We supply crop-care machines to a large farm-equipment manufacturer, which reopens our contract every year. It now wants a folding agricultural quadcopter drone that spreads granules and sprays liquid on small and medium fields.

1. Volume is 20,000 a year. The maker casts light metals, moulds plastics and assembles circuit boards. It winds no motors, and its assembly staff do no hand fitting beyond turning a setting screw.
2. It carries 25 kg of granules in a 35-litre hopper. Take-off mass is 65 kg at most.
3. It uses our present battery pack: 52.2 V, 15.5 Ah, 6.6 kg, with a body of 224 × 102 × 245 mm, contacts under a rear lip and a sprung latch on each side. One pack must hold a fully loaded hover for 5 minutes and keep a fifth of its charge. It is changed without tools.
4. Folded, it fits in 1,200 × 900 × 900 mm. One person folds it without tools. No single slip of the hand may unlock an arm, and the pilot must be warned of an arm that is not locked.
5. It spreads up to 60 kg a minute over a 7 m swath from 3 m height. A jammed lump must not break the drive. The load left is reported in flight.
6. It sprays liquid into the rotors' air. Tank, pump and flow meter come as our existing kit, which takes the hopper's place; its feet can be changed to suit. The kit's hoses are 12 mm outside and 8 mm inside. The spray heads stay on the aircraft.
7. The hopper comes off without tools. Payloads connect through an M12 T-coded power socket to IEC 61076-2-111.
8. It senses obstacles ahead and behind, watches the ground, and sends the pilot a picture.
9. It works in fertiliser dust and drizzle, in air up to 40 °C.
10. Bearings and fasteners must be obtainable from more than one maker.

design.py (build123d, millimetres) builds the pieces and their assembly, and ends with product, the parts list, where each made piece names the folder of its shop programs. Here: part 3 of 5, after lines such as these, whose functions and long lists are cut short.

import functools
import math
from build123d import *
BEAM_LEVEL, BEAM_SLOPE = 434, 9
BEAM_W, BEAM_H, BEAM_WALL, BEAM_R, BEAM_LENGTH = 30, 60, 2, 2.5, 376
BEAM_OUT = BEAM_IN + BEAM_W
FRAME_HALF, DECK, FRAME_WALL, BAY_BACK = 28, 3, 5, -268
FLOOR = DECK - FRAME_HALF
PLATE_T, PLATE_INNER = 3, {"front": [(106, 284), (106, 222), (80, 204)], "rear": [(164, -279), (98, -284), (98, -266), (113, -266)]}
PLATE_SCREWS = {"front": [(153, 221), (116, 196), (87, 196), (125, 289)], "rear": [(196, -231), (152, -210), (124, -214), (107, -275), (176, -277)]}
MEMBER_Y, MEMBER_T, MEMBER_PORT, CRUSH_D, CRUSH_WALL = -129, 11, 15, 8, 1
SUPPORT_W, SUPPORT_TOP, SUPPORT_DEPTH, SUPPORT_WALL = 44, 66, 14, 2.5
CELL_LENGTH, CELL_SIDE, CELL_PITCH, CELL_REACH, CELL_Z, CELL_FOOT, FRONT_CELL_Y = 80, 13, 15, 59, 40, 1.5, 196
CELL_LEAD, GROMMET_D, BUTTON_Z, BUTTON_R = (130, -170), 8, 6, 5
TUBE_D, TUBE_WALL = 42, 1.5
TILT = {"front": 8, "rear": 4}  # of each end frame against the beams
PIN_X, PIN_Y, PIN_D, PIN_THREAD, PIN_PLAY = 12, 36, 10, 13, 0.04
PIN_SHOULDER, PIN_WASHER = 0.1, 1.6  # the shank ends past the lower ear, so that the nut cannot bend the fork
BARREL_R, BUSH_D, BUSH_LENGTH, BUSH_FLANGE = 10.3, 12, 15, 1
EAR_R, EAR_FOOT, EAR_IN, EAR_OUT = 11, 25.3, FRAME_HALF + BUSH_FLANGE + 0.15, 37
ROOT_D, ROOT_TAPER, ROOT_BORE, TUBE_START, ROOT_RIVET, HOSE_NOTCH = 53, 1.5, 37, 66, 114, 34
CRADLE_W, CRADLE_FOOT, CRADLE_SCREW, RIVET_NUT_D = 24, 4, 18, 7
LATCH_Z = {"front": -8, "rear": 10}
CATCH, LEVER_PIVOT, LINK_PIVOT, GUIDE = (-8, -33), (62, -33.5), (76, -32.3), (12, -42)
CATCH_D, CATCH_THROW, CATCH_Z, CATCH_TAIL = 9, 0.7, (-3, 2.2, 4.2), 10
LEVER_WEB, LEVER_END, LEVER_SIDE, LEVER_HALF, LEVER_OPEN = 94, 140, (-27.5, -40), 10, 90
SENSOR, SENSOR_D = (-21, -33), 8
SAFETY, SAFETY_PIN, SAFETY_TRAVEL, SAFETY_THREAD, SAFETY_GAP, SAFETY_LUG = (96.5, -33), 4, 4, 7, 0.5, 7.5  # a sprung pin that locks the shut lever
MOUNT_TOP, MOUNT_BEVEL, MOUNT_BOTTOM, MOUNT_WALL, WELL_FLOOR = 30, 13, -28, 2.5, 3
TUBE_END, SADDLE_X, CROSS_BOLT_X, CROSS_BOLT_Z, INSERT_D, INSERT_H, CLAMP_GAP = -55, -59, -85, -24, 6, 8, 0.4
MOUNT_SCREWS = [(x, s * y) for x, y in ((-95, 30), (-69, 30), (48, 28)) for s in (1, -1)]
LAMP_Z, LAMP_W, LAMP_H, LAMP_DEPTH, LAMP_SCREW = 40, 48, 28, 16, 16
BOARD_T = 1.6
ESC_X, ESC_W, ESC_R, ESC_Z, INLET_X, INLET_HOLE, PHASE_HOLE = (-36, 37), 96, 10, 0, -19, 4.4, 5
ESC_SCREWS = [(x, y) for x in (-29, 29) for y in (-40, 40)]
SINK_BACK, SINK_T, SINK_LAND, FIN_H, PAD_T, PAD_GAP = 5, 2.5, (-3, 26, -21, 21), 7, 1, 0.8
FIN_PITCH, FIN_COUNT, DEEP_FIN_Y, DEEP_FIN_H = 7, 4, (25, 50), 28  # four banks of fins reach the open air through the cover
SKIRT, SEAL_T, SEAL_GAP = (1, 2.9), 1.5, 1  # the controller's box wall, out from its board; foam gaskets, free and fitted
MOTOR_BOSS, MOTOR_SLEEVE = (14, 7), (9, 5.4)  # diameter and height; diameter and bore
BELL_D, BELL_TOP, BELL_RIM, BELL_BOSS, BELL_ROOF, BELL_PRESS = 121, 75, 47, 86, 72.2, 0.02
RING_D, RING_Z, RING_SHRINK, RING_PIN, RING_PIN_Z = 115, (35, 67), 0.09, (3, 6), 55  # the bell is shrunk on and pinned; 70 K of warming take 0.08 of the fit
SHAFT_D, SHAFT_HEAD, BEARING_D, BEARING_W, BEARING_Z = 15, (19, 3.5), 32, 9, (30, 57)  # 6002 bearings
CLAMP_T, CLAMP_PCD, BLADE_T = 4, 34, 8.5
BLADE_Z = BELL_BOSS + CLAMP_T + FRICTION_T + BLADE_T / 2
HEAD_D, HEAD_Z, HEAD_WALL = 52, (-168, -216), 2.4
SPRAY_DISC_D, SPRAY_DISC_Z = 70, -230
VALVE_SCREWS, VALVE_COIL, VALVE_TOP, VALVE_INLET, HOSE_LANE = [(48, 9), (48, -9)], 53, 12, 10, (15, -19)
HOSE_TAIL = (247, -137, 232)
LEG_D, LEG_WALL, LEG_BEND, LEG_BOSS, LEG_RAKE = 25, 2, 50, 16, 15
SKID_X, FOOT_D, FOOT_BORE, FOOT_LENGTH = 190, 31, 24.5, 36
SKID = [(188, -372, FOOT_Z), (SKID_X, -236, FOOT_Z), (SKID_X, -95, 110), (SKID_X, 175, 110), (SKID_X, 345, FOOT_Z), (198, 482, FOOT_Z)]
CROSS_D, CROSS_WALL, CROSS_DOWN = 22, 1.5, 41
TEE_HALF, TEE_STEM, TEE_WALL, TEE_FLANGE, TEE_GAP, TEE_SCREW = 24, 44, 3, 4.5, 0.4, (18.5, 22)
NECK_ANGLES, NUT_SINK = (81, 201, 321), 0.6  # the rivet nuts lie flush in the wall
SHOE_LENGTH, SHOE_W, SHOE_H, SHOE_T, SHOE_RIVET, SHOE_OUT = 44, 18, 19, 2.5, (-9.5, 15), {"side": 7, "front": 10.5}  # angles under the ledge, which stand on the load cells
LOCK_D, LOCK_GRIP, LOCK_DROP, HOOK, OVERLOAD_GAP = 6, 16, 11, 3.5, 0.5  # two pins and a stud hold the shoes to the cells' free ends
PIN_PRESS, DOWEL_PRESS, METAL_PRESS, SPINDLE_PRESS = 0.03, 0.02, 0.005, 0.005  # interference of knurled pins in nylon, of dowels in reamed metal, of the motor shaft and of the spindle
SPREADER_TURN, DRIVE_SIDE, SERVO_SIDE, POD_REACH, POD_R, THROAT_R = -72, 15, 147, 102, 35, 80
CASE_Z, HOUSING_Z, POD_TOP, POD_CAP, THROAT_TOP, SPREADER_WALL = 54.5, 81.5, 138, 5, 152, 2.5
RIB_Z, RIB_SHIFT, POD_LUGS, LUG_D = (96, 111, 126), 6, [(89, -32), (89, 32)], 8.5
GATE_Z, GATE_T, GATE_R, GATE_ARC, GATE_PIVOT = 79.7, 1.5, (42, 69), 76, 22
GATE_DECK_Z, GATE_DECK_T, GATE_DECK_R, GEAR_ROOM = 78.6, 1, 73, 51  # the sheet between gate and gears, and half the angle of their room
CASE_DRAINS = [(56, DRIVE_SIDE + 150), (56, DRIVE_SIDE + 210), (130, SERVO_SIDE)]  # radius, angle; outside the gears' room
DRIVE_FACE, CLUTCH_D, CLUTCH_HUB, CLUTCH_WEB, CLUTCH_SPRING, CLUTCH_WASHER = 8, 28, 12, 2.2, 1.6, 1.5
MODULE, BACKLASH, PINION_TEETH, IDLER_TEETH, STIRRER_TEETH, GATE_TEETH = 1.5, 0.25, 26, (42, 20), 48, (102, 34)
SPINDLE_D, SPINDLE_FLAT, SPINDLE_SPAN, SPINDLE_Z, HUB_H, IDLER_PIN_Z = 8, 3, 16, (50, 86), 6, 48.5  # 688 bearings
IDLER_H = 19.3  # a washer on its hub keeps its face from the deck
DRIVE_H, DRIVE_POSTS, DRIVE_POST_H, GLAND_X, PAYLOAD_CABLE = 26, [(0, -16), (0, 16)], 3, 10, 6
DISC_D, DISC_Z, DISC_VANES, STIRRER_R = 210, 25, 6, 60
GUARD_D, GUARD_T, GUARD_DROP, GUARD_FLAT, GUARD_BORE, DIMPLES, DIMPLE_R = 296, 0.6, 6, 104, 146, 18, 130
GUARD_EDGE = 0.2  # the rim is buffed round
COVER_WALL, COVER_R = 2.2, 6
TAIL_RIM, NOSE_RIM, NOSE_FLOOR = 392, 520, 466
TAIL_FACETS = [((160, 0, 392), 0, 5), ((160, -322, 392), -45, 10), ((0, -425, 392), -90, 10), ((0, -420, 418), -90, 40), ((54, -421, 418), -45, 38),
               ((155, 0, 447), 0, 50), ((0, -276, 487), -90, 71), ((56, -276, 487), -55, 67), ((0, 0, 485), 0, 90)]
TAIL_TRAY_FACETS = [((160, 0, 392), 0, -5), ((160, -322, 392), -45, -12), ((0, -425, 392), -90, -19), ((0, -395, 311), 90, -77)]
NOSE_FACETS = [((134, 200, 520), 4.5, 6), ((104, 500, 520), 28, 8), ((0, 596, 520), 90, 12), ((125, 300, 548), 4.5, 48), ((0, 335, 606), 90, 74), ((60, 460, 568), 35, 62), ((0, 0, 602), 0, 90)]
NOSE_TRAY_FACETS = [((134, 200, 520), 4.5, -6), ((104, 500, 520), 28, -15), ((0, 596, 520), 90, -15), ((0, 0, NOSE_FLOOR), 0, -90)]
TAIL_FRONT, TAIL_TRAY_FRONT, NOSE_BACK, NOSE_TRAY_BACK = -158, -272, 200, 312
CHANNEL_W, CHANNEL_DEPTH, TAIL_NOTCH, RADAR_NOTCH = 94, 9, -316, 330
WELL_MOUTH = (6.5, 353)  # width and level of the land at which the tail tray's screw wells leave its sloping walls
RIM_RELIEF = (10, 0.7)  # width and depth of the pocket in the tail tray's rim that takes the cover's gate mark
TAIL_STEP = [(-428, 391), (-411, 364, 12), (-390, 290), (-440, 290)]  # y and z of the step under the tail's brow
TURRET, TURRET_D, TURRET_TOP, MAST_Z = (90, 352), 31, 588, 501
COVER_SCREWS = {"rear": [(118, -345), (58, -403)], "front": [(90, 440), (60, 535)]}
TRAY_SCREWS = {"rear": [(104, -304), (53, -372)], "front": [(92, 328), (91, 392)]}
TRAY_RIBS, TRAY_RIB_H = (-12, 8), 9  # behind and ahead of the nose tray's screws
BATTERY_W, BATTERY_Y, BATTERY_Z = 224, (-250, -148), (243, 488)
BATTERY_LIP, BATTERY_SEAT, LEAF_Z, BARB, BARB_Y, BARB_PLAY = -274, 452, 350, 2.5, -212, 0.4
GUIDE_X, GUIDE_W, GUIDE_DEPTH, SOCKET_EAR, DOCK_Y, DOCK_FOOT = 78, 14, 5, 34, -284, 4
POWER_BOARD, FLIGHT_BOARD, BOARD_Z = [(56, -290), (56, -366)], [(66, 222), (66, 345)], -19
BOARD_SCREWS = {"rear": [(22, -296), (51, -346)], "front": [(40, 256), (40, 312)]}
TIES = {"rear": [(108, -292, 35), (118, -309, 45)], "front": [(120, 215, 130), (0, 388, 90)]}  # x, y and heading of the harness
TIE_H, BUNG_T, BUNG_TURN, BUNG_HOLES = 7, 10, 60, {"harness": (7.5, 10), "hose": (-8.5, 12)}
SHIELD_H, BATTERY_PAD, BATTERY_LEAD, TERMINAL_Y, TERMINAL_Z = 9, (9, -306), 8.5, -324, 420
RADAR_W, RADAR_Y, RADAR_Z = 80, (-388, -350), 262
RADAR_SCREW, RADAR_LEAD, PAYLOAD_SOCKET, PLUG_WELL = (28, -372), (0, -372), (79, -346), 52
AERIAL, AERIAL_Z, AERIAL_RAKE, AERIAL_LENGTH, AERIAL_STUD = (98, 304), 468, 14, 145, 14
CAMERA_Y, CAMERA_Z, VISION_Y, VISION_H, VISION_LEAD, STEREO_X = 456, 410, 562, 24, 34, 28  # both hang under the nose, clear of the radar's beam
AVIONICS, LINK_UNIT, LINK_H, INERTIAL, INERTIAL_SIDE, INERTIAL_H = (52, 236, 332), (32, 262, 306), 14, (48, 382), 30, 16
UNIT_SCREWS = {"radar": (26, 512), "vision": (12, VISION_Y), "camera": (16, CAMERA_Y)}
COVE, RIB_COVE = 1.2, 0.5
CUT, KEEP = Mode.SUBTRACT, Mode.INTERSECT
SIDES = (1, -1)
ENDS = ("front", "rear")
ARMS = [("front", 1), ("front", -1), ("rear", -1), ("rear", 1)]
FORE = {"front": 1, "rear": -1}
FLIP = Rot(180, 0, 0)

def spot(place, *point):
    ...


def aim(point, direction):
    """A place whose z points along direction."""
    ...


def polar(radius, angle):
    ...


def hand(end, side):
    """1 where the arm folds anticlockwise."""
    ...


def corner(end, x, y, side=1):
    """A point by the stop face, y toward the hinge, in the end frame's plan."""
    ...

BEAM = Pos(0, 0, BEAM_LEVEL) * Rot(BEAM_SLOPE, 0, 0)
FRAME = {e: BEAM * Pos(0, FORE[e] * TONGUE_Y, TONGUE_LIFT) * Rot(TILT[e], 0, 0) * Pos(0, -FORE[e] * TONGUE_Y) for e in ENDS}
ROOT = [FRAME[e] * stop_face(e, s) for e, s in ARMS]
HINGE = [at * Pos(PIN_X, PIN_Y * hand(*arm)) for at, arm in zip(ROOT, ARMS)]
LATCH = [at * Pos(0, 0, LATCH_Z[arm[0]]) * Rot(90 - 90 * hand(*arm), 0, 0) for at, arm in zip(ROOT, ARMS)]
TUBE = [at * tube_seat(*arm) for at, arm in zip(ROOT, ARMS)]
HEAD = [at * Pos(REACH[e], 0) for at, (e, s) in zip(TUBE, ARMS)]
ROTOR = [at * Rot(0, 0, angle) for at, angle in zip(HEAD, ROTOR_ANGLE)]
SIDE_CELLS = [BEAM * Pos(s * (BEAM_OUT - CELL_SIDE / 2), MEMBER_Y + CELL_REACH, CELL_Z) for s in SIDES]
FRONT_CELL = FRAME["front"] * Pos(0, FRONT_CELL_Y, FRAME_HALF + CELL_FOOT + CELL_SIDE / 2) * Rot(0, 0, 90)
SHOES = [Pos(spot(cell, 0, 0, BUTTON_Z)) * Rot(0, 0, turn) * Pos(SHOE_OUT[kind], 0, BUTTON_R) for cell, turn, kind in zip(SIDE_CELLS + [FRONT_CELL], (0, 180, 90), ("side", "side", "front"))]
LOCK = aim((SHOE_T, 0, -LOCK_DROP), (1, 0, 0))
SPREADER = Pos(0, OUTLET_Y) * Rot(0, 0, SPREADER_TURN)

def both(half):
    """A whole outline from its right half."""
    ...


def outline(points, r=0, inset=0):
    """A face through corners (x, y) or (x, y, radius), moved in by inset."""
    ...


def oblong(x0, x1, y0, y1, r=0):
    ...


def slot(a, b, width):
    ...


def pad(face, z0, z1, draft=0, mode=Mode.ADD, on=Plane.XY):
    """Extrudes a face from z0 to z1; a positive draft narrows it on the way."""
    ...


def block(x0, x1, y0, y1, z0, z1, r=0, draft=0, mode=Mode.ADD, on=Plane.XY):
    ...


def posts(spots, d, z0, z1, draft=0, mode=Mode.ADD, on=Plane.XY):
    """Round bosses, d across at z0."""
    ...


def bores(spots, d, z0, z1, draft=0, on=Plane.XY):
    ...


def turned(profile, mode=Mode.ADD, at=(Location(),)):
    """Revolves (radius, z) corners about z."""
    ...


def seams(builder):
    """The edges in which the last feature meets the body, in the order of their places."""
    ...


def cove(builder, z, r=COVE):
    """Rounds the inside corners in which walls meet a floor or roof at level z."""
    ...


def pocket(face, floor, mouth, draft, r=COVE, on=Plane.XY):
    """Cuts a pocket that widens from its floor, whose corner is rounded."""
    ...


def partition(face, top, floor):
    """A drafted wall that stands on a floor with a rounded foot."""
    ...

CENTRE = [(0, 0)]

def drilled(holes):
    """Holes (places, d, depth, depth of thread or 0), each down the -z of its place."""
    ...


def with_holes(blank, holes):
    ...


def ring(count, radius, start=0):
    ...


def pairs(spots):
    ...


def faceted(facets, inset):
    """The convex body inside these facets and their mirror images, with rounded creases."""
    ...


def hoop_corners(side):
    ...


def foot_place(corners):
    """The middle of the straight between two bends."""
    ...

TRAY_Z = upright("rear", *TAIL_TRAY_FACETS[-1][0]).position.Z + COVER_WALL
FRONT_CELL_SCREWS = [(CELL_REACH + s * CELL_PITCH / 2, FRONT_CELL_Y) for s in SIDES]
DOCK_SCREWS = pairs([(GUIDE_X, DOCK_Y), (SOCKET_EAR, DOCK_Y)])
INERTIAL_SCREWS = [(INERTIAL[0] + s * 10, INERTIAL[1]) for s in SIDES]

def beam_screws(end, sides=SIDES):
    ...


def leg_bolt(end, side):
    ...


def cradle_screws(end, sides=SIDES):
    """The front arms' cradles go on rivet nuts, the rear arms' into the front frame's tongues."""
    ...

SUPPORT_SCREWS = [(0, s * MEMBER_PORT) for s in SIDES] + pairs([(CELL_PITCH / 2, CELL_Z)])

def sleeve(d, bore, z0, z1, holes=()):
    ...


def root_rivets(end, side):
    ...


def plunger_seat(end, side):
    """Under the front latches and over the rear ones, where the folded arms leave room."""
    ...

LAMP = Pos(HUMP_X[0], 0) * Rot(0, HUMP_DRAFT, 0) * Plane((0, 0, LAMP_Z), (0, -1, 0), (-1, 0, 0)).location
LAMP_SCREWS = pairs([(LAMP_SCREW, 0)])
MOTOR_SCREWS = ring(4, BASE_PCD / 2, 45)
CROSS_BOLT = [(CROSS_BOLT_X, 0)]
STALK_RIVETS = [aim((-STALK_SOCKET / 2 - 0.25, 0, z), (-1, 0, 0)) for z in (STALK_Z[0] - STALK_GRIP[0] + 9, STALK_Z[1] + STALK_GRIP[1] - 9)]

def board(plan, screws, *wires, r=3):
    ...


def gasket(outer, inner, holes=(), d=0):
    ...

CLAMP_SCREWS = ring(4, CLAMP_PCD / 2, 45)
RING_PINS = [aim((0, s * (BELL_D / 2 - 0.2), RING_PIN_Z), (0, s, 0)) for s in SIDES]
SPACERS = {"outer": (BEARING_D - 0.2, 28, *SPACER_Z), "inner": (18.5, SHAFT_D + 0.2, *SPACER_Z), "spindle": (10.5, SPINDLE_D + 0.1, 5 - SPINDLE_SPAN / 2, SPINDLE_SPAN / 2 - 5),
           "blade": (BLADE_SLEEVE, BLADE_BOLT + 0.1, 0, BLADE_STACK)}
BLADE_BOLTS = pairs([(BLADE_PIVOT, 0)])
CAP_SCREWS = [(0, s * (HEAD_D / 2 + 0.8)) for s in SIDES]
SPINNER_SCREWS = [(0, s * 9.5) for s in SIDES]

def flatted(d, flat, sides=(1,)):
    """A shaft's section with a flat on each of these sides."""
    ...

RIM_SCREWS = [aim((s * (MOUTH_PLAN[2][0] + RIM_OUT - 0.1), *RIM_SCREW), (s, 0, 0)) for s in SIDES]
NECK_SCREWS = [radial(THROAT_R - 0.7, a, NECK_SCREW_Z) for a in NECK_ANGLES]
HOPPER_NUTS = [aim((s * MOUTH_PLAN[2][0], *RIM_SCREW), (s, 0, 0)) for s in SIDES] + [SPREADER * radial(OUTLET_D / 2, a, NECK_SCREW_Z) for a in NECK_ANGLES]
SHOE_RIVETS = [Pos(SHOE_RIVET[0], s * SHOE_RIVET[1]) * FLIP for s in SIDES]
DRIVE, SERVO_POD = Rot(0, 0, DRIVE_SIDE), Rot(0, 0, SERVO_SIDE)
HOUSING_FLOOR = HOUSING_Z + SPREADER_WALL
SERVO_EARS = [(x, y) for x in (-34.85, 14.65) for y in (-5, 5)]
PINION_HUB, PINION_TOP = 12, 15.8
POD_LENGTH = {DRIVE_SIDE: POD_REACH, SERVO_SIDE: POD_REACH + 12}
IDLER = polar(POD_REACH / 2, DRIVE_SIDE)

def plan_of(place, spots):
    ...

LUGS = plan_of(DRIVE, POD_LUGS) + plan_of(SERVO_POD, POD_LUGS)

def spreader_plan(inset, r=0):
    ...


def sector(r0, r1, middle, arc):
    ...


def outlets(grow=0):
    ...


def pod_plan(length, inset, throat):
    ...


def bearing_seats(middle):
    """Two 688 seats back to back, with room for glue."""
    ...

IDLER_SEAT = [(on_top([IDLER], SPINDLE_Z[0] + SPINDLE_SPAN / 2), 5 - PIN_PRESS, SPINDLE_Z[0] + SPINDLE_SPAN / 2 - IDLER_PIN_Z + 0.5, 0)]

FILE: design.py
def gear_case_moulding():
    floor, low = CASE_Z + SPREADER_WALL, SPINDLE_Z[0] - SPINDLE_SPAN / 2
    with BuildPart() as case:
        pad(spreader_plan(-SPREADER_WALL, COVE), HOUSING_Z, CASE_Z, 1)
        pad(spreader_plan(0), HOUSING_Z, floor, 1, CUT)
        cove(case, floor)
        pad(spreader_plan(-1), HOUSING_Z, GATE_DECK_Z, 1, CUT)  # ledge for the deck
        partition(sector(GATE_R[0] - 1.5, GATE_R[0] - 0.1, DRIVE_SIDE + 180, 2 * GEAR_ROOM + 1), GATE_DECK_Z, floor)  # with the chutes, these walls shut the gears in
        for s in SIDES:
            partition(slot(*(polar(r, DRIVE_SIDE + s * GEAR_ROOM) for r in (GATE_R[1], THROAT_R)), 1.6), GATE_DECK_Z, floor)
        bores([polar(*at) for at in CASE_DRAINS], 14, floor, CASE_Z, -1)
        for window, chute in zip(outlets(), outlets(1.6)):
            partition(chute, GATE_DECK_Z, floor)
            pad(window, GATE_Z, CASE_Z, -0.7, CUT)
        for lug in LUGS:
            posts([lug], LUG_D, HOUSING_Z, floor - 1, -0.5)
        bores(LUGS, 3.7, HOUSING_Z, CASE_Z, -0.5)
        for at, d, bottom in (((0, 0), 22, low), (IDLER, 10.5, IDLER_PIN_Z - 4)):
            for z in (bottom, low + SPINDLE_SPAN):
                posts([at], d, floor - 1, z, 0.7)
        cove(case, CASE_Z)
        bearing_seats(SPINDLE_Z[0])
        bores([IDLER], 4, IDLER_PIN_Z, floor + 2, -1)
    return case.part


def make_gear_case():
    return with_holes(gear_case_moulding(), IDLER_SEAT)


def gear_face(teeth, phase=0, cut=None):
    """Involute teeth of 20 degrees; cut lists the teeth of a sector."""
    pitch = MODULE * teeth / 2
    base, root, tip = pitch * math.cos(math.radians(20)), pitch - 1.25 * MODULE, pitch + MODULE
    involute = lambda r: math.degrees(math.tan(math.acos(base / r)) - math.acos(base / r))
    half = lambda r: 90 / teeth - math.degrees(BACKLASH / 4 / pitch) + involute(pitch) - involute(max(r, base))
    angles, edges = [phase + 360 * k / teeth for k in cut or range(teeth)], []
    for a, after in zip(angles, angles[1:] + [angles[0] + 360]):
        for s in SIDES:
            point = lambda r: polar(r, a + s * half(r))
            edges.append(Edge.make_three_point_arc(point(root if base < root + 0.2 else base), point(pitch), point(tip)))
            edges += [] if base < root + 0.2 else [Edge.make_line(point(root), point(base))]
        edges.append(Edge.make_line(polar(tip, a - half(tip)), polar(tip, a + half(tip))))
        edges.append(Edge.make_three_point_arc(*(polar(root, t) for t in (a + half(root), (a + after) / 2, after - half(root)))))
    return Face(Wire(edges))


def keyed_bore(z0, z1):
    pad(flatted(SPINDLE_D + 0.12, SPINDLE_FLAT + 0.05, SIDES), z0, z1, mode=CUT)


def make_drive_gear():
    """Its hub's nose stands on z = 0."""
    with BuildPart() as gear:
        pad(gear_face(PINION_TEETH), 1, 1 + DRIVE_FACE)
        bores(CENTRE, MODULE * (PINION_TEETH - 6), HUB_H, 1 + DRIVE_FACE)
        posts(CENTRE, CLUTCH_HUB - 0.5, 0, 1)
        keyed_bore(0, HUB_H)
    return gear.part


def make_clutch_hub():
    """A disc spring presses the stirrer gear on its flange with 800 N, so that a jammed stirrer slips at 2.5 N m."""
    with BuildPart() as hub:
        posts(CENTRE, CLUTCH_HUB - 0.5, 0, 1)
        posts(CENTRE, CLUTCH_D + 2, 0.6, CLUTCH_WEB)
        posts(CENTRE, CLUTCH_HUB, CLUTCH_WEB, HUB_H)
        keyed_bore(0, HUB_H)
    return hub.part


def make_stirrer_gear():
    web = MODULE * (STIRRER_TEETH - 6)
    with BuildPart() as gear:
        pad(gear_face(STIRRER_TEETH), 1, HUB_H)
        bores(CENTRE, web, CLUTCH_WEB, 1, -2)
        bores(CENTRE, web, HUB_H - CLUTCH_SPRING, HUB_H, -2)
        bores(CENTRE, CLUTCH_HUB + 0.1, 0, HUB_H)
    return gear.part


def make_idler_gear():
    (large, small), top = IDLER_TEETH, SPINDLE_Z[1] - SPINDLE_Z[0] - SPINDLE_SPAN
    web = DRIVE_FACE - 1.5
    with BuildPart() as gear:
        pad(gear_face(large, 180 / large), 1, 1 + DRIVE_FACE)
        posts(CENTRE, MODULE * (small + 3), 1 + DRIVE_FACE, top - HUB_H - 1, 1)
        pad(gear_face(small, 180 / small), top - HUB_H - 1, IDLER_H)
        turned([(5, 1), (MODULE * (large / 2 - 3), 1), (MODULE * (large / 2 - 3) - 0.1, web), (14.5, web), (14.3, top - 9.5), (10.5, top - 9.5), (10.3, top - 3), (5.3, top - 3)], CUT)
        posts(CENTRE, 9, 0, IDLER_H)
        bores(CENTRE, 5.15, IDLER_H, 0, -0.5)
    return gear.part


def servo_spline(play=0):
    """The 25 teeth of a standard servo's output."""
    return outline([polar(((5.9, 5.4)[k % 2] + play) / 2, 180 * k / 25) for k in range(50)])


def make_gate_pinion():
    """In the servo's coordinates; its hub takes the whole spline."""
    teeth = GATE_TEETH[1]
    with BuildPart() as gear:
        pad(gear_face(teeth, 180 / teeth), 13.2, PINION_TOP)
        posts(CENTRE, PINION_HUB, 12, 13.2)
        pad(servo_spline(0.05), 12, PINION_TOP, mode=CUT)
        bores(ring(6, 15), 10, 12, PINION_TOP)
    return gear.part


def make_gate_deck():
    """Roof of the gears' room: the gate slides over it, and granules pass only through its two windows."""
    with BuildPart() as deck:
        pad(spreader_plan(-0.8), 0, GATE_DECK_T)
        pad(sector(GATE_R[0], 2 * POD_REACH, DRIVE_SIDE, 2 * GEAR_ROOM + 3), 0, GATE_DECK_T, mode=KEEP)
        posts(CENTRE, 2 * GATE_DECK_R, 0, GATE_DECK_T)
        for spots, d in ((CENTRE, GATE_PIVOT + 0.1), ([polar(POD_REACH, DRIVE_SIDE)], 12), (LUGS, 8.8)):
            bores(spots, d, 0, GATE_DECK_T)
        for window in outlets():
            pad(window, 0, GATE_DECK_T, mode=CUT)
    return deck.part


def make_gate():
    with BuildPart() as gate:
        pad(gear_face(GATE_TEETH[0], SERVO_SIDE, range(-GATE_TEETH[0] // 4 - 2, 4)), 0, GATE_T)
        bores(CENTRE, GATE_PIVOT + 0.2, 0, GATE_T)
        for window in outlets():
            pad(window, 0, GATE_T, mode=CUT)
    return gate.part


SPINDLE_END = SPINDLE_SPAN / 2 + HUB_H - 0.2
SPINDLE_HOLES = [([aim((0, 0, s * SPINDLE_END), (0, 0, s)) for s in SIDES], 4, 10.5, 8.5)]


def make_spindle():
    with BuildPart() as spindle:
        posts(CENTRE, SPINDLE_D + SPINDLE_PRESS, -SPINDLE_END, SPINDLE_END)
        chamfer(spindle.edges().filter_by(GeomType.CIRCLE), 0.3)
        for x, s in pairs([(1, 1), (1, -1)]):
            block(x * SPINDLE_FLAT, x * SPINDLE_D, -SPINDLE_D, SPINDLE_D, s * SPINDLE_SPAN / 2, s * SPINDLE_END, mode=CUT)
        drilled(SPINDLE_HOLES)
    return spindle.part


def make_spindle_spacer():
    return sleeve(*SPACERS["spindle"])


def make_stirrer():
    with BuildPart() as stirrer:
        pad(slot((-STIRRER_R, 0), (STIRRER_R, 0), 12), 2.5, HUB_H, 2)
        posts(CENTRE, GATE_PIVOT + 6, 2.5, HUB_H, 2)
        turned([(GATE_PIVOT / 2 + 0.4, 2.5), (GATE_PIVOT / 2 + 0.5, -4), (GATE_PIVOT / 2 + 2.6, -4), (GATE_PIVOT / 2 + 2.8, 2.5)])  # dust lip
        posts(CENTRE, 10.5, 0, 2.5)
        for x, height in ((STIRRER_R - 5, 34), (20 - STIRRER_R, 28)):
            pad(slot((x - 6, 0), (x + 6, 0), 3.6), HUB_H, height, 1)
        keyed_bore(0, HUB_H)
    return stirrer.part


def make_spreader_disc():
    top, nose = DISC_Z + SPREADER_WALL, SPINDLE_Z[0] - SPINDLE_SPAN / 2
    with BuildSketch() as vane:
        SlotArc(Edge.make_three_point_arc(polar(36, 0), polar(70, -16), polar(DISC_D / 2 - 3, -34)), 2.2)
    with BuildPart() as wheel:
        turned([(0, nose), (5.2, nose), (5.3, nose - 1.5), (8, nose - 2), (31, top), (DISC_D / 2 - 0.2, top), (DISC_D / 2, DISC_Z), (30, DISC_Z), (8, nose - HUB_H), (0, nose - HUB_H)])
        for k in range(DISC_VANES):
            pad(vane.face(), top, nose - 2, 1, on=Rot(0, 0, 360 * k / DISC_VANES))
        cove(wheel, top)
        keyed_bore(nose - HUB_H, nose)
    return wheel.part


def guard_form(lift, rim=GUARD_D / 2):
    """All below the guard's underside, raised by lift: a flat seat, a shallow cone and its dimples."""
    slope = GUARD_DROP / (GUARD_D / 2 - GUARD_FLAT)
    with BuildPart() as form:
        turned([(0, lift), (GUARD_FLAT, lift), (rim, lift - slope * (rim - GUARD_FLAT)), (rim, -40), (0, -40)])
        cone = Pos(DIMPLE_R, 0, lift - slope * (DIMPLE_R - GUARD_FLAT)) * Rot(0, math.degrees(math.atan(slope)), 0)
        turned([(0, 1.8), (4, 1.8), (11, -1), (0, -1)], at=[Rot(0, 0, 360 * (k + 0.5) / DIMPLES) * cone for k in range(DIMPLES)])
    return form.part


GUARD_HOLES = [(CENTRE, GUARD_BORE), (LUGS, 4)]


def make_guard():
    with BuildPart() as guard:
        add(guard_form(GUARD_T, GUARD_D / 2 + 0.5))
        add(guard_form(0, GUARD_D / 2 + 1), mode=CUT)
        for spots, d in GUARD_HOLES:
            bores(spots, d, -1, 2)
        middle, nose = GUARD_T / 2 - GUARD_DROP, 0.4 * GUARD_T
        turned([(0, middle + 60), (GUARD_D / 2, middle + nose, GUARD_EDGE), (GUARD_D / 2, middle - nose, GUARD_EDGE), (0, middle - 60)], KEEP)
    return guard.part


def pod_cap(side):
    length, top = POD_LENGTH[side], POD_TOP + POD_CAP
    with BuildPart() as cap:
        pad(pod_plan(length, -2.5, THROAT_R + 0.3), POD_TOP, top, 3)
        pad(pod_plan(length, 2.4, THROAT_R + 3), POD_TOP, top - SPREADER_WALL, 3, CUT)
        posts(POD_LUGS, 8, POD_TOP, top - 1, -1)
        posts(POD_LUGS, 6, POD_TOP, POD_TOP - SEAL_GAP)  # these stop the gasket's squeeze
        bores(POD_LUGS, 3.9, top, POD_TOP - SEAL_GAP, -1)
        if side == DRIVE_SIDE:
            bores([(POD_REACH + GLAND_X, 0)], 12.2, top, POD_TOP, -1)
    return cap.part


def make_drive_cap():
    return pod_cap(DRIVE_SIDE)


def make_servo_cap():
    return pod_cap(SERVO_SIDE)


def pod_gasket(side):
    """It lies on the pod's rim, and hugs the throat."""
    length, half = POD_LENGTH[side], POD_R - 8
    return gasket(pod_plan(length, -2.5, THROAT_R - 1), oblong(THROAT_R + 3, length + half, -half, half, 20), POD_LUGS, 6)


def make_drive_gasket():
    return pod_gasket(DRIVE_SIDE)


def make_servo_gasket():
    return pod_gasket(SERVO_SIDE)


def make_spreader_board():
    return board([(-20, -26), (14, -26), (29, -10), (29, 10), (14, 26), (-20, 26)], DRIVE_POSTS)


def make_gear_motor():
    with BuildPart() as motor:
        turned([(0, -2), (8, -2), (8, 0), (20.5, 0), (21, 0.5), (21, 12), (20, 12), (20, DRIVE_H), (0, DRIVE_H)])
        posts(DRIVE_POSTS, 6, DRIVE_H - 1, DRIVE_H + DRIVE_POST_H)
        bores(DRIVE_POSTS, 3, DRIVE_H - 2, DRIVE_H + DRIVE_POST_H)
        bores(ring(3, 17), 3, 0, 7)
        bores(CENTRE, SPINDLE_D + 0.05, -2, 10)
    return motor.part


def make_gear_motor_shaft():
    tip = SPINDLE_Z[0] + SPINDLE_SPAN / 2 - HOUSING_FLOOR
    with BuildPart() as shaft:
        posts(CENTRE, SPINDLE_D, tip + HUB_H, 10)
        pad(flatted(SPINDLE_D + 0.2, SPINDLE_FLAT + 0.07, SIDES), tip, tip + HUB_H)  # knurled
    return shaft.part


def make_servo_case():
    with BuildPart() as case:
        block(-30.3, 10.1, -10, 10, -26.7, 10, 1)
        block(-37.35, 17.15, -10, 10, 0, 2.5, 1.6)
        posts(CENTRE, 13, 10, 11.6)
        posts([(-8, 0)], 10, 10, 11.6)
        bores(SERVO_EARS, 4.4, 0, 2.5)
        bores(CENTRE, 6, 9.6, 11.6)
    return case.part


def make_servo_output():
    with BuildPart() as output:
        posts(CENTRE, 5.95, 9.6, 12)
        pad(servo_spline(), 12, 15.4)
        bores(CENTRE, 3, 10.2, 15.4)
    return output.part


# Nose and tail

COVERS = {"tail cover": (TAIL_FACETS, "rear", 1, TAIL_FRONT), "tail tray": (TAIL_TRAY_FACETS, "rear", -1, TAIL_TRAY_FRONT),
          "nose cover": (NOSE_FACETS, "front", 1, NOSE_BACK), "nose tray": (NOSE_TRAY_FACETS, "front", -1, NOSE_TRAY_BACK)}
RIM = {"front": NOSE_RIM, "rear": TAIL_RIM}
NOSE_DECK = NOSE_FLOOR + COVER_WALL


@functools.cache
def cover_body(name, wall):
    """A cover's outside, or with a wall the room inside."""
    facets, end, up, _ = COVERS[name]
    with BuildPart() as body:
        add(faceted(facets + [((0, 0, RIM[end] - up * 10), 0, -up * 90), ((0, 0, 0), -90 * FORE[end], 0)], wall))
        if name == "tail cover":
            point, bearing, rise = TAIL_FACETS[6]
            half = CHANNEL_W / 2 - CHANNEL_DEPTH + 0.41 * wall
            pocket(oblong(-half, half, -200, 60), -CHANNEL_DEPTH - wall, 3, 45, COVE + wall, Pos(*point) * Rot(90 - rise, 0, 0))
            if wall == COVER_WALL:
                fillet(seams(body).sort_by(SortBy.LENGTH)[-2:], COVE)
        if name == "tail tray":
            pad(outline(TAIL_STEP, inset=-wall), -100, 100, mode=CUT, on=Plane.YZ)
        if name == "nose cover":
            posts(pairs([TURRET]), TURRET_D - 2 * wall, TURRET_TOP - wall, NOSE_RIM, -3)
    return body.part


def cover_bosses(name):
    _, end, up, _ = COVERS[name]
    with BuildPart() as bosses:
        posts(pairs(COVER_SCREWS[end]), 7 if up > 0 else 11.5, RIM[end], RIM[end] + up * 100, -0.55)
        if up > 0:
            bores(pairs(COVER_SCREWS[end]), 2.85, RIM[end], RIM[end] + 30, 0.5)
        add(cover_body(name, COVER_WALL / 2), mode=KEEP)
    return bosses.part


def cover_shell(name):
    _, end, up, edge = COVERS[name]
    screws, rim = pairs(COVER_SCREWS[end]), RIM[end]
    with BuildPart() as shell:
        add(cover_body(name, 0))
        add(cover_body(name, COVER_WALL), mode=CUT)
        split(bisect_by=Plane((0, 0, rim), z_dir=(0, 0, up)))
        split(bisect_by=Plane((0, edge, rim), z_dir=(0, FORE[end], -0.03 * up)))
        add(cover_bosses(name))
        if up < 0:
            bores(screws, 7.4, rim - WELL_FLOOR, rim - 100, -0.7)
            bores(screws, 3.9, rim, rim - WELL_FLOOR)
    return shell.part


def frame_notch(end, y0, y1, z, toward):
    """Clears an end frame's corners from y0 to y1, from its level z toward the cover's rim."""
    level = lambda y: spot(FRAME[end], 0, 0, z).Z + (y - spot(FRAME[end], 0, 0, z).Y) * math.tan(math.radians(BEAM_SLOPE + TILT[end]))
    pad(outline([(y0, level(y0)), (y1, level(y1)), (y1 + 3, level(y1) + toward), (y0 - 3, level(y0) + toward)]), -200, 200, mode=CUT, on=Plane.YZ)


def make_tail_cover():
    side = BATTERY_W / 2 + 5
    with BuildPart() as cover:
        add(cover_shell("tail cover"))
        pad(outline(both([(side, TAIL_FRONT + 20), (side, BATTERY_Y[0] - 4, 8), (GUIDE_X + 18, BATTERY_LIP - 2, 8)])), TAIL_RIM, BATTERY_Z[1], -1, CUT)
        frame_notch("rear", TAIL_NOTCH, TAIL_FRONT + 10, FRAME_HALF + PLATE_T + 3, -100)
    return cover.part


def make_tail_tray():
    back = TAIL_TRAY_FACETS[2][0][1]
    with BuildPart() as tray:
        add(cover_shell("tail tray"))
        frame_notch("rear", TAIL_NOTCH, TAIL_TRAY_FRONT + 10, -FRAME_HALF - 1.5, 100)
        block(-RADAR_W / 2 - 1, RADAR_W / 2 + 1, RADAR_Y[0] - 20, RADAR_Y[1] + 1, RADAR_NOTCH, RADAR_Z, 2, -1, CUT)
        for (x, y), (_, bearing, _) in zip(COVER_SCREWS["rear"], TAIL_TRAY_FACETS[1:]):
            dx, dy = polar(WELL_MOUTH[0], bearing)
            for s in SIDES:
                pad(slot((s * x, y), (s * (x + dx), y + dy), WELL_MOUTH[0]), WELL_MOUTH[1], RADAR_Z, -0.7, CUT)
        block(-RIM_RELIEF[0] / 2, RIM_RELIEF[0] / 2, back - 5, back + 5, TAIL_RIM - RIM_RELIEF[1], TAIL_RIM + 1, draft=-30, mode=CUT)
        bores(plan_of(FRAME["rear"], [(*p, TRAY_Z - 1) for p in pairs(TRAY_SCREWS["rear"])]), 5, TAIL_RIM - 40, RADAR_Z)
        bores(plan_of(FRAME["rear"], [(*PAYLOAD_SOCKET, TRAY_Z)]), PLUG_WELL, TAIL_RIM - 40, RADAR_Z, -1)  # fingers reach the plug's nut
    return tray.part


def make_nose_cover():
    with BuildPart() as cover:
        add(cover_shell("nose cover"))
        frame_notch("front", NOSE_BACK, NOSE_TRAY_BACK, FRAME_HALF + PLATE_T + 3.5, -100)
    return cover.part


def make_nose_tray():
    with BuildPart() as tray:
        for _, y in TRAY_SCREWS["front"]:
            for rib in TRAY_RIBS:
                block(-140, 140, y + rib - 0.8, y + rib + 0.8, NOSE_FLOOR, NOSE_DECK + TRAY_RIB_H, draft=0.7)
        add(cover_body("nose tray", COVER_WALL / 2), mode=KEEP)
        add(cover_shell("nose tray"))
        pad(outline([(NOSE_TRAY_BACK - 5, NOSE_RIM - 38), (NOSE_TRAY_BACK + 16, NOSE_RIM - 32), (NOSE_TRAY_BACK + 22, NOSE_RIM + 1), (NOSE_TRAY_BACK - 5, NOSE_RIM + 1)]), -200, 200,
            mode=CUT, on=Plane.YZ)  # room for the latches
        for spots, d in ((pairs(TRAY_SCREWS["front"]), 4.5), (pairs(list(UNIT_SCREWS.values())), 3.4), ([(0, CAMERA_Y), (VISION_LEAD, VISION_Y)], 8)):
            bores(spots, d, NOSE_FLOOR, NOSE_DECK + 0.5, -1)
    return tray.part


# Boards, battery and sensors

def make_power_board():
    return board(both(POWER_BOARD), pairs(BOARD_SCREWS["rear"]), (pairs([BATTERY_PAD]), BATTERY_LEAD))


def make_flight_board():
    return board(both(FLIGHT_BOARD), pairs(BOARD_SCREWS["front"]))


LINK_SCREWS = pairs([(LINK_UNIT[0] - 8, sum(LINK_UNIT[1:]) / 2)])


def avionics_plan(inset):
    x, y0, y1 = AVIONICS
    return outline(both([(x, y0), (x, y1)]), 6, inset)


def make_avionics_lid():
    """Shuts the flight board's chips in on a gasket, and carries the link unit; the board's screws hold it."""
    with BuildPart() as lid:
        pad(avionics_plan(0), SEAL_GAP, SHIELD_H, 2)
        pad(avionics_plan(1.8), SEAL_GAP, SHIELD_H - 2, 4, CUT)
        posts(pairs(BOARD_SCREWS["front"]), 6.8, 0, SHIELD_H - 1, -3)
        bores(pairs(BOARD_SCREWS["front"]) + LINK_SCREWS, 3.3, SHIELD_H, 0, -3)
    return lid.part


def make_avionics_gasket():
    return gasket(avionics_plan(-0.7), avionics_plan(2.5))


def make_link_unit():
    x, y0, y1 = LINK_UNIT
    with BuildPart() as unit:
        block(-x, x, y0, y1, 0, LINK_H, 3)
        for fin in range(4 - x, x, FIN_PITCH):
            block(fin - 1, fin + 1, y0 + 2, y1 - 2, LINK_H, LINK_H + FIN_H)
        bores(LINK_SCREWS, 3, 0, 7)
    return unit.part


def make_inertial_unit():
    half = INERTIAL_SIDE / 2
    with BuildPart() as unit:
        block(-half, half, -half, half, 0, INERTIAL_H, 3, on=Pos(*INERTIAL))
        bores(INERTIAL_SCREWS, 3, 0, 7)
    return unit.part


def barb_top():
    return spot(FRAME["rear"], 0, BARB_Y, FRAME_HALF - BARB_PLAY)


def make_battery():
    (back, front), (bottom, top), half = BATTERY_Y, BATTERY_Z, BATTERY_W / 2
    latch = barb_top().Y
    with BuildPart() as pack:
        block(-half, half, back, front, bottom, top, 12)
        chamfer(pack.edges().group_by(Axis.Z)[0] + pack.edges().group_by(Axis.Z)[-1], 4)
        pad(outline(both([(half - 8, back + 8), (GUIDE_X + 14, BATTERY_LIP, 6)])), BATTERY_SEAT, top - 10)
        block(38 - half, half - 38, back + 12, front - 12, top - 30, top + 1, 8, -10, CUT)
        pad(outline(both([(half - 20, top - 10), (half - 20, top - 1), (half - 50, top + 5, 20)])), -(back + front) / 2 - 11, -(back + front) / 2 + 11, on=Plane.XZ)  # handle
        posts([(50, BATTERY_LIP + 12)], 12, top - 10, top - 8)  # button that switches the supply
        posts(pairs([(half - 16, bottom + 33), (half - 16, top - 70)]), 7, -back, 1 - back, 30, on=Plane.XZ)  # screw heads
        block(-20, 20, BATTERY_LIP + 4, back - 4, BATTERY_SEAT, BATTERY_SEAT + 15, mode=CUT)  # contacts
        for s in SIDES:
            block(s * GUIDE_X - GUIDE_W / 2 - 0.3, s * GUIDE_X + GUIDE_W / 2 + 0.3, back - 1, back + GUIDE_DEPTH, bottom, BATTERY_SEAT, mode=CUT)
            block(s * 62, s * 72, front - 1, front + 11.6, bottom + 10, BATTERY_SEAT - 10)  # runs on the middle member
            block(s * (half - 9), s * half, latch - 9, latch + 9, LEAF_Z, top, mode=CUT)
            bores([(s * (half - 4), LEAF_Z + 4)], 3.05, -latch - 12, 12 - latch, on=Plane.XZ)
    return pack.part


def battery_latch(side):
    """A sprung lever of the pack; its barb catches under a corner plate."""
    half, y = BATTERY_W / 2, barb_top().Y
    with BuildPart() as latch:
        block(side * (half - 2.7), side * (half - 0.2), y - 7, y + 7, LEAF_Z + 2, BATTERY_Z[1] + 2)
        for d, reach in ((6, 8.9), (3, 12)):
            posts([(side * (half - 4), LEAF_Z + 4)], d, -y - reach, reach - y, on=Plane.XZ)
        barb = [(side * x, z) for x, z in ((half - 2, 0), (half + BARB, 0), (half + BARB, -1), (half - 2, -10))]
        pad(outline(barb), -4, 4, on=FRAME["rear"] * Pos(0, BARB_Y, FRAME_HALF - BARB_PLAY) * Plane.XZ.location)
    return latch.part


def make_right_battery_latch():
    return battery_latch(1)


def make_left_battery_latch():
    return battery_latch(-1)


def make_battery_socket():
    with BuildPart() as socket:
        block(-26, 26, BATTERY_LIP - 6, BATTERY_Y[0] - 2, BATTERY_SEAT - 45, BATTERY_SEAT - 0.2, 3)
        split(bisect_by=Plane(FRAME["rear"]).offset(FRAME_HALF))
        block(-16, 16, TERMINAL_Y, BATTERY_LIP, TERMINAL_Z, TERMINAL_Z + 18, 3)  # hood over the terminals
        block(-SOCKET_EAR - 6, SOCKET_EAR + 6, DOCK_Y - 5, BAY_BACK, FRAME_HALF, FRAME_HALF + DOCK_FOOT, 3, on=FRAME["rear"])
        bores(pairs([(SOCKET_EAR, DOCK_Y)]), 4.5, FRAME_HALF, FRAME_HALF + DOCK_FOOT, on=FRAME["rear"])
        for x in range(-15, 16, 6):
            block(x - 0.6, x + 0.6, BATTERY_LIP + 5, BATTERY_Y[0] - 5, BATTERY_SEAT - 1, BATTERY_SEAT + 15)
    return socket.part


def load_cell(place, lift):
    """A bending beam along y, lift above the frame, with its button at the origin. The button's pad swivels level; a heel under it stops overloads."""
    half = CELL_SIDE / 2
    with BuildPart() as cell:
        block(-half, half, 7 - CELL_LENGTH, 7, -half, half)
        block(-half, half, -5, 7, -half, OVERLOAD_GAP - half - lift)
        pad(slot((-34, 0), (-18, 0), 9), -CELL_SIDE, CELL_SIDE, mode=CUT, on=Plane.YZ)
        with Locations((0, 0, BUTTON_Z)):
            Sphere(BUTTON_R - 1)
        posts(CENTRE, CELL_SIDE - 1, BUTTON_R - 2, BUTTON_R, on=place.inverse() * Pos(spot(place, 0, 0, BUTTON_Z)))
    return cell.part


def make_side_load_cell():
    with BuildPart() as cell:
        add(load_cell(SIDE_CELLS[0], CELL_Z - (CELL_SIDE + BEAM_H) / 2))
        bores([(s * CELL_PITCH / 2 - CELL_REACH, 0) for s in SIDES], 5, -CELL_SIDE, CELL_SIDE, on=Plane.YZ)
        bores(CENTRE, LOCK_D + 0.1, 0, -LOCK_GRIP, on=SIDE_CELLS[0].inverse() * SHOES[0] * LOCK)
    return cell.part


def make_front_load_cell():
    half = CELL_SIDE / 2
    with BuildPart() as cell:
        add(load_cell(FRONT_CELL, CELL_FOOT))
        tip = HOOK - SHOE_T - 0.2
        turned([(0, -8), (LOCK_D / 2, -8), (LOCK_D / 2, tip - 0.8), (LOCK_D / 2 - 0.8, tip), (0, tip)], at=[FRONT_CELL.inverse() * SHOES[2] * LOCK])
        block(-half, half, 7 - CELL_LENGTH, 14 - CELL_REACH, -half - CELL_FOOT, -half)
        bores([(0, s * CELL_PITCH / 2 - CELL_REACH) for s in SIDES], 5.5, -CELL_SIDE, CELL_SIDE)
    return cell.part


def make_rear_radar():
    with BuildPart() as radar:
        block(-RADAR_W / 2, RADAR_W / 2, RADAR_Z, TAIL_RIM, -RADAR_Y[0], -RADAR_Y[1], 10, on=Plane.XZ)
        fillet(radar.edges().group_by(Axis.Y)[0], 4)
        split(bisect_by=Plane(FRAME["rear"]).offset(-FRAME_HALF), keep=Keep.BOTTOM)
        bores(pairs([RADAR_SCREW]), 4, -FRAME_HALF, -FRAME_HALF - 9, on=FRAME["rear"])
        posts([RADAR_LEAD], 7, -FRAME_HALF, FLOOR + 2, on=FRAME["rear"])  # its gland carries the lead through the frame
    return radar.part


def make_front_radar():
    y = UNIT_SCREWS["radar"][1]
    with BuildPart() as radar:
        block(-RADAR_W / 2, RADAR_W / 2, NOSE_DECK, NOSE_DECK + 66, 14 - y, -16 - y, 8, on=Plane.XZ)
        fillet(radar.edges().group_by(Axis.Y)[-1], 4)
        for x in (-30, -22, -14, 14, 22, 30):
            block(x - 1, x + 1, y - 21, y - 13, NOSE_DECK + 8, NOSE_DECK + 58)
        bores(pairs([UNIT_SCREWS["radar"]]), 3, NOSE_DECK, NOSE_DECK + 7)
    return radar.part

def make_vision_unit():
    """Two stereo pairs with their depth processor: one looks ahead, one down."""
    lenses, under = pairs([(STEREO_X, NOSE_FLOOR - VISION_H / 2)]), NOSE_FLOOR - VISION_H
    with BuildPart() as unit:
        block(-40, 40, VISION_Y - 14, VISION_Y + 14, under, NOSE_FLOOR, 3)
        posts(lenses, 14, -VISION_Y, -VISION_Y - 20, on=Plane.XZ)
        bores(lenses, 10, -VISION_Y - 19, -VISION_Y - 20, on=Plane.XZ)
        bores(pairs([(STEREO_X, VISION_Y)]), 10, under, under + 1)
        bores(pairs([UNIT_SCREWS["vision"]]), 3, NOSE_FLOOR - 7, NOSE_FLOOR)
    return unit.part


def make_camera_yoke():
    with BuildPart() as yoke:
        block(-24, 24, CAMERA_Y - 11, CAMERA_Y + 11, NOSE_FLOOR - 8, NOSE_FLOOR, 3)
        for s in SIDES:
            pad(slot((CAMERA_Y, CAMERA_Z), (CAMERA_Y, NOSE_FLOOR - 11), 20), s * 14.2, s * 22, on=Plane.YZ)
        bores([(CAMERA_Y, CAMERA_Z)], 6.05, -19, 19, on=Plane.YZ)
        bores(pairs([UNIT_SCREWS["camera"]]), 3, NOSE_FLOOR - 7, NOSE_FLOOR)
    return yoke.part


def make_camera_head():
    with BuildPart() as head:
        posts(CENTRE, 26, -14, 14, on=Plane.YZ)
        posts(CENTRE, 6, -19, 19, on=Plane.YZ)
        posts(CENTRE, 14, 0, -16, on=Plane.XZ)
        bores(CENTRE, 10, -15, -16, on=Plane.XZ)
    return head.part


def make_satellite_antenna():
    top = TURRET_TOP - MAST_Z - 5
    with BuildPart() as antenna:
        turned([(0, -8), (2.5, -8), (2.5, 0), (5, 0), (4, top - 28), (12, top - 28), (12, top - 3), (10, top), (0, top)])
    return antenna.part


def make_link_aerial():
    with BuildPart() as aerial:
        turned([(0, -AERIAL_STUD), (2.5, -AERIAL_STUD), (2.5, 0), (6, 0), (6, 22), (4.8, 26), (3.8, AERIAL_LENGTH - 2), (2.5, AERIAL_LENGTH), (0, AERIAL_LENGTH)])
    return aerial.part


# Standard parts

def hexagon(flats):
    return outline(ring(6, flats / math.sqrt(3)))


def screw(d, length, head, key):
    lead, top = min(0.12 * d, 0.6), head[-1][1]
    with BuildPart() as part:
        turned([(0, -length), (d / 2 - lead, -length), (d / 2, lead - length), (d / 2, 0), *head, (0, top)])
        pad(hexagon(key), 0.45 * top, top, mode=CUT)
    return part.part


@functools.cache
def button_screw(d, length):
    wide, high, key = {3: (5.7, 1.65, 2), 4: (7.6, 2.2, 2.5), 5: (9.5, 2.75, 3), 6: (10.5, 3.3, 4)}[d]
    return screw(d, length, [(wide / 2, 0), (wide / 2, 0.15 * high), (0.42 * wide, 0.55 * high), (0.6 * key, high)], key)


@functools.cache
def cap_screw(length):
    return screw(5, length, [(4.25, 0), (4.25, 4.5), (3.85, 5)], 4)


@functools.cache
def tapping_screw(d, length):
    high = 0.83 * d
    with BuildPart() as part:
        turned([(0, -length), (0.1 * d, -length), (d / 2, 0.8 * d - length), (d / 2, 0), (0.95 * d, 0), (0.95 * d, 0.58 * high), (0.62 * d, high), (0, high)])
        for a in (0, 90):
            block(-0.45 * d, 0.45 * d, -0.1 * d, 0.1 * d, high / 2, high, mode=CUT, on=Rot(0, 0, a))
    return part.part


@functools.cache
def lock_nut(d):
    flats, steel, high = {4: (7, 3.2, 5), 5: (8, 4.7, 6.2), 8: (13, 6.8, 9.2)}[d]
    with BuildPart() as nut:
        pad(hexagon(flats), 0, steel)
        posts(CENTRE, 0.94 * flats, steel, high, 18)
        bores(CENTRE, d, 0, high)
    return nut.part


def thin_nut():
    with BuildPart() as nut:
        pad(hexagon(15), 0, 3)
        bores(CENTRE, 12, 0, 3)
    return nut.part


def dowel(d, length):
    with BuildPart() as pin:
        posts(CENTRE, d, 0, length)
        chamfer(pin.edges().filter_by(GeomType.CIRCLE), d / 10)
    return pin.part


def blind_rivet(grip):
    with BuildPart() as rivet:
        turned([(0, 0.5), (1.2, 0.5), (1.2, 1.7), (2.7, 1.4), (4.2, 0.6), (4.2, 0), (2, 0), (2, -grip), (2.9, -grip - 1.6), (2.2, -grip - 4), (0, -grip - 4)])
    return rivet.part


def rivet_nut(d, grip):
    """With a reduced head, as set."""
    head, behind, thread = {4: (0.5, 5.7, 4.5), 5: (0.6, 6.8, 5.5)}[d]
    body, neck, end = d / 2 + 0.97, d / 2 + 0.3, -grip - behind
    with BuildPart() as nut:
        turned([(neck, head), (body + 0.5, head), (body + 0.5, 0), (body, 0), (body, -grip), (1.2 * body, -grip), (1.36 * body, -grip - 0.6), (body, -grip - 1.4), (body, end), (d / 2, end),
                (d / 2, end + thread), (neck, end + thread)])
    return nut.part


def make_safety_plunger():
    with BuildPart() as body:
        posts(CENTRE, 8, 0, -SAFETY_THREAD)
        pad(hexagon(10), 0, 5)
        bores(CENTRE, SAFETY_PIN + 0.06, -SAFETY_THREAD, 5)
    return body.part


def make_safety_pin():
    r, tip = SAFETY_PIN / 2, -SAFETY_THREAD - SAFETY_TRAVEL
    with BuildPart() as pin:
        turned([(0, tip), (r - 0.3, tip), (r, tip + 0.3), (r, 5), (5.5, 5), (5.5, 11, 4), (9, 15, 2), (8.5, 20, 3), (0, 21)])
    return pin.part


def make_hopper_pin():
    """Ball lock pin, with its two balls out."""
    with BuildPart() as pin:
        turned([(0, -LOCK_GRIP - 6), (LOCK_D / 2 - 0.6, -LOCK_GRIP - 6), (LOCK_D / 2, -LOCK_GRIP - 5), (LOCK_D / 2, 0), (4.5, 0), (4.5, 7, 2), (9, 10, 1), (9, 14, 1), (3, 14), (3, 17), (0, 17)])
        with Locations(*[(0, s * (LOCK_D / 2 - 0.7), -LOCK_GRIP - 1.05) for s in SIDES]):
            Sphere(1.25)
    return pin.part


def make_neck_screw():
    """Knurled thumb screw M4 x 12, so that the spreader comes off the hopper by hand."""
    with BuildPart() as thumb:
        turned([(0, -12), (1.5, -12), (2, -11.5), (2, 0), (4, 0), (4, 6), (8, 6, 0.5), (8, 9.5, 0.5), (0, 9.5)])
    return thumb.part


def make_clutch_spring():
    """Disc spring 28 x 12.2 x 1, as fitted; it is 1.95 high when free."""
    with BuildPart() as spring:
        turned([(6.1, CLUTCH_SPRING - 1), (CLUTCH_D / 2, 0), (CLUTCH_D / 2, 1), (6.1, CLUTCH_SPRING)])
    return spring.part


def make_hinge_bush():
    with BuildPart() as bush:
        turned([(PIN_D / 2, BUSH_FLANGE), (9, BUSH_FLANGE), (9, 0), (BUSH_D / 2, 0), (BUSH_D / 2, BUSH_FLANGE - BUSH_LENGTH), (PIN_D / 2, BUSH_FLANGE - BUSH_LENGTH)])
    return bush.part


def make_tie_mount():
    with BuildPart() as mount:
        block(-4.5, 4.5, -7.5, 7.5, 0, TIE_H, 1.5)
        block(-5, 5, -3.3, 3.3, BOARD_T, TIE_H, mode=CUT)
        block(-2.6, 2.6, -8, 8, 3.5, TIE_H - 1.5, mode=CUT)
        bores(CENTRE, 3.3, 0, BOARD_T)
    return mount.part


def make_grommet():
    with BuildPart() as grommet:
        turned([(2.5, 2), (5.5, 2, 1), (5.5, 0), (GROMMET_D / 2, 0), (GROMMET_D / 2, -BEAM_WALL), (5.5, -BEAM_WALL), (5.5, -BEAM_WALL - 2, 1), (2.5, -BEAM_WALL - 2)])
    return grommet.part


def make_cable_gland():
    with BuildPart() as gland:
        turned([(0, -8), (6, -8), (6, 5.5), (8.4, 5.5), (8.3, 16), (6, 22), (0, 22)])
        pad(hexagon(15), 0, 3.5)
        bores(CENTRE, PAYLOAD_CABLE, -8, 22)
    return gland.part


def make_payload_socket():
    """M12 panel socket, T-coded, IEC 61076-2-111."""
    with BuildPart() as socket:
        posts(CENTRE, 12, -7, 12)
        pad(hexagon(15), 0, 3)
    return socket.part


if __name__ == "__main__":
    def spread(places, spots, z=0, turn=Location()):
        return [at * Pos(*p, z) * turn for at in places for p in spots]

    def within(places, inner):
        return [at * place for at in places for place in inner]

    def copies(piece, places):
        return [at * piece for at in places]

    FRONT, REAR, TAILS = FRAME["front"], FRAME["rear"], HEAD[2:]
    SUPPORTS = [BEAM * Plane((s * BEAM_OUT, MEMBER_Y, 0), (0, s, 0), (s, 0, 0)).location for s in SIDES]
    SLOPES = [(Vector(SKID[top]), (Vector(SKID[foot]) - Vector(SKID[top])).normalized()) for top, foot in ((2, 1), (3, 4))]
    CROSSES = [top + down * CROSS_DOWN for top, down in SLOPES]
    TEES = [Plane((s * SKID_X, p.Y, p.Z), x, x.cross(Vector(-s, 0, 0))).location for p, (_, down) in zip(CROSSES, SLOPES) for s in SIDES for x in [down * math.copysign(1, s * down.Y)]]
    FEET = [foot_place(hoop_corners(s)[k:k + 4]) for s in SIDES for k in (1, 5)]
    GEARS = SPREADER * DRIVE
    MOTOR = GEARS * Pos(POD_REACH, 0, HOUSING_FLOOR)
    SPINDLES = [GEARS * Pos(0, 0, z) for z in SPINDLE_Z]
    SPINDLE_BEARINGS = within(SPINDLES, [Pos(0, 0, -SPINDLE_SPAN / 2), Pos(0, 0, SPINDLE_SPAN / 2 - 5)])
    SPINDLE_TIPS = within(SPINDLES, [turn * Pos(0, 0, SPINDLE_SPAN / 2 + HUB_H) for turn in (FLIP, Location())])
    CLUTCH = SPINDLES[1] * FLIP * Pos(0, 0, SPINDLE_SPAN / 2)
    MOTOR_BEARINGS = within(HEAD, [Pos(0, 0, z) for z in BEARING_Z])
    LAMPS = within(HEAD, [LAMP])
    GEAR_Z, CLAMP_TOP, BOARD_TOP = SPINDLE_Z[0] + SPINDLE_SPAN / 2, 2 * BLADE_Z - BELL_BOSS, BOARD_Z + BOARD_T
    SPREADER_BOARD = MOTOR * Pos(0, 0, DRIVE_H + DRIVE_POST_H)
    GLAND = GEARS * Pos(POD_REACH + GLAND_X, 0, POD_TOP + SEAL_GAP + POD_CAP)
    PAYLOAD = REAR * Pos(*PAYLOAD_SOCKET, -FRAME_HALF) * FLIP
    BUNGS = [at * Plane.YZ.offset(x).location for tube, head in zip(TUBE, HEAD) for at, x in ((tube, TUBE_START + BUNG_T), (head * Rot(BUNG_TURN, 0, 0), TUBE_END - BUNG_T))]
    TIE_MOUNTS = [FRAME[e] * Pos(s * x, y, BOARD_Z) * Rot(0, 0, 90 + s * (a - 90)) for e in ENDS for x, y, a in TIES[e] for s in SIDES[:1 + bool(x)]]
    CATCHES = [at * Pos(CATCH[0], hand(*arm) * CATCH[1], LATCH_Z[arm[0]]) * Rot(0, 0, 90 - 90 * hand(*arm)) for at, arm in zip(ROOT, ARMS)]
    COUPLINGS = [aim((s * HOSE_TAIL[0], *HOSE_TAIL[1:]), (s * 0.35, 0.55, -0.75)) for s in SIDES[::-1]]

    # Fasteners: each comes in along the z of its place
    AT = {
        "Beam screw": within([BEAM], beam_screws("front") + beam_screws("rear")),
        "Crush sleeve": spread(SUPPORTS, SUPPORT_SCREWS[:2]),
        "Member screw": spread(SUPPORTS, SUPPORT_SCREWS[:2], SUPPORT_DEPTH),
        "Cell screw": spread(SUPPORTS, SUPPORT_SCREWS[2:], SUPPORT_DEPTH) + spread([FRONT], FRONT_CELL_SCREWS, FRAME_HALF + CELL_FOOT + CELL_SIDE),
        "Rivet nut": within([BEAM], cradle_screws("front")),
        "Cradle screw": spread(within([BEAM], cradle_screws("front") + cradle_screws("rear")), CENTRE, CRADLE_FOOT),
        "Plate screw": [at for e in ENDS for at in spread([FRAME[e]], pairs(PLATE_SCREWS[e]), FRAME_HALF + PLATE_T)],
        "Dock screw": spread([REAR], DOCK_SCREWS, FRAME_HALF + DOCK_FOOT),
        "Leg bolt": [FRAME[e] * leg_bolt(e, s) * Pos(0, 0, LEG_BOSS) for e, s in ARMS],
        "Leg nut": [FRAME[e] * leg_bolt(e, s) * FLIP * Pos(0, 0, LEG_BOSS) for e, s in ARMS],
        "Tee screw": spread(TEES, pairs([TEE_SCREW]), TEE_FLANGE),
        "Tee nut": spread(TEES, pairs([TEE_SCREW]), -TEE_FLANGE, FLIP),
        "Hinge bush": within(HINGE, [turn * Pos(0, 0, FRAME_HALF) for turn in (Location(), FLIP)]),
        "Hinge pin": HINGE,
        "Hinge washer": spread(HINGE, CENTRE, -EAR_OUT - PIN_SHOULDER, FLIP),
        "Hinge nut": spread(HINGE, CENTRE, -EAR_OUT - PIN_SHOULDER - PIN_WASHER, FLIP),
        "Safety plunger": [at * plunger_seat(*arm) for at, arm in zip(ROOT, ARMS)],
        "Latch catch": CATCHES,
        "Catch screw": spread(CATCHES, CENTRE, CATCH_Z[-1]),
        "Latch sensor": [FRAME[e] * Pos(*corner(e, *SENSOR, s), LATCH_Z[e] - 16) for e, s in ARMS],
        "Lever pin": spread(LATCH, [LEVER_PIVOT, LINK_PIVOT], -LEVER_HALF),
        "Guide pin": spread(LATCH, [GUIDE], -6),
        "Root rivet": [at * rivet for at, arm in zip(ROOT, ARMS) for rivet in root_rivets(*arm)],
        "Mount screw": spread(HEAD, MOUNT_SCREWS, -WELL_FLOOR, FLIP),
        "Cross bolt": spread(HEAD, CROSS_BOLT, CROSS_BOLT_Z, FLIP),
        "Tube sleeve": spread(HEAD, CROSS_BOLT),
        "Mount insert": spread(HEAD, CROSS_BOLT, TUBE_D / 2, FLIP),
        "Motor sleeve": spread(HEAD, MOTOR_SCREWS, MOUNT_TOP),
        "Motor washer": spread(HEAD, MOTOR_SCREWS, MOUNT_TOP - MOTOR_BOSS[1], FLIP),
        "Motor screw": spread(HEAD, MOTOR_SCREWS, MOUNT_TOP - MOTOR_BOSS[1] - 1, FLIP),
        "Ring pin": spread(within(ROTOR, RING_PINS), CENTRE, -RING_PIN[1]),
        "Shaft washer": spread(HEAD, CENTRE, MOUNT_TOP, FLIP),
        "Shaft screw": spread(HEAD, CENTRE, MOUNT_TOP - 1.6, FLIP),
        "Controller screw": spread(HEAD, ESC_SCREWS, ESC_Z - SINK_BACK, FLIP),
        "Lamp screw": spread(LAMPS, LAMP_SCREWS, LAMP_DEPTH),
        "Clamp screw": spread(ROTOR, CLAMP_SCREWS, BELL_BOSS + CLAMP_T),
        "Blade bolt": spread(ROTOR, BLADE_BOLTS, CLAMP_TOP),
        "Blade nut": spread(ROTOR, BLADE_BOLTS, BELL_BOSS, FLIP),
        "Stalk rivet": within(TAILS, STALK_RIVETS),
        "Atomizer cap screw": spread(TAILS, CAP_SCREWS, HEAD_Z[0] + HEAD_WALL),
        "Atomizer motor screw": spread(TAILS, SPINNER_SCREWS, HEAD_Z[1], FLIP),
        "Spray disc screw": spread(TAILS, CENTRE, SPRAY_DISC_Z, FLIP),
        "Valve screw": spread(TAILS, VALVE_SCREWS, MOUNT_BOTTOM, FLIP),
        "Hopper nut": spread(HOPPER_NUTS, CENTRE, -NUT_SINK),
        "Rim screw": RIM_SCREWS,
        "Shoe rivet": within(SHOES, SHOE_RIVETS),
        "Hopper pin": within(SHOES[:2], [LOCK]),
        "Neck screw": within([SPREADER], NECK_SCREWS),
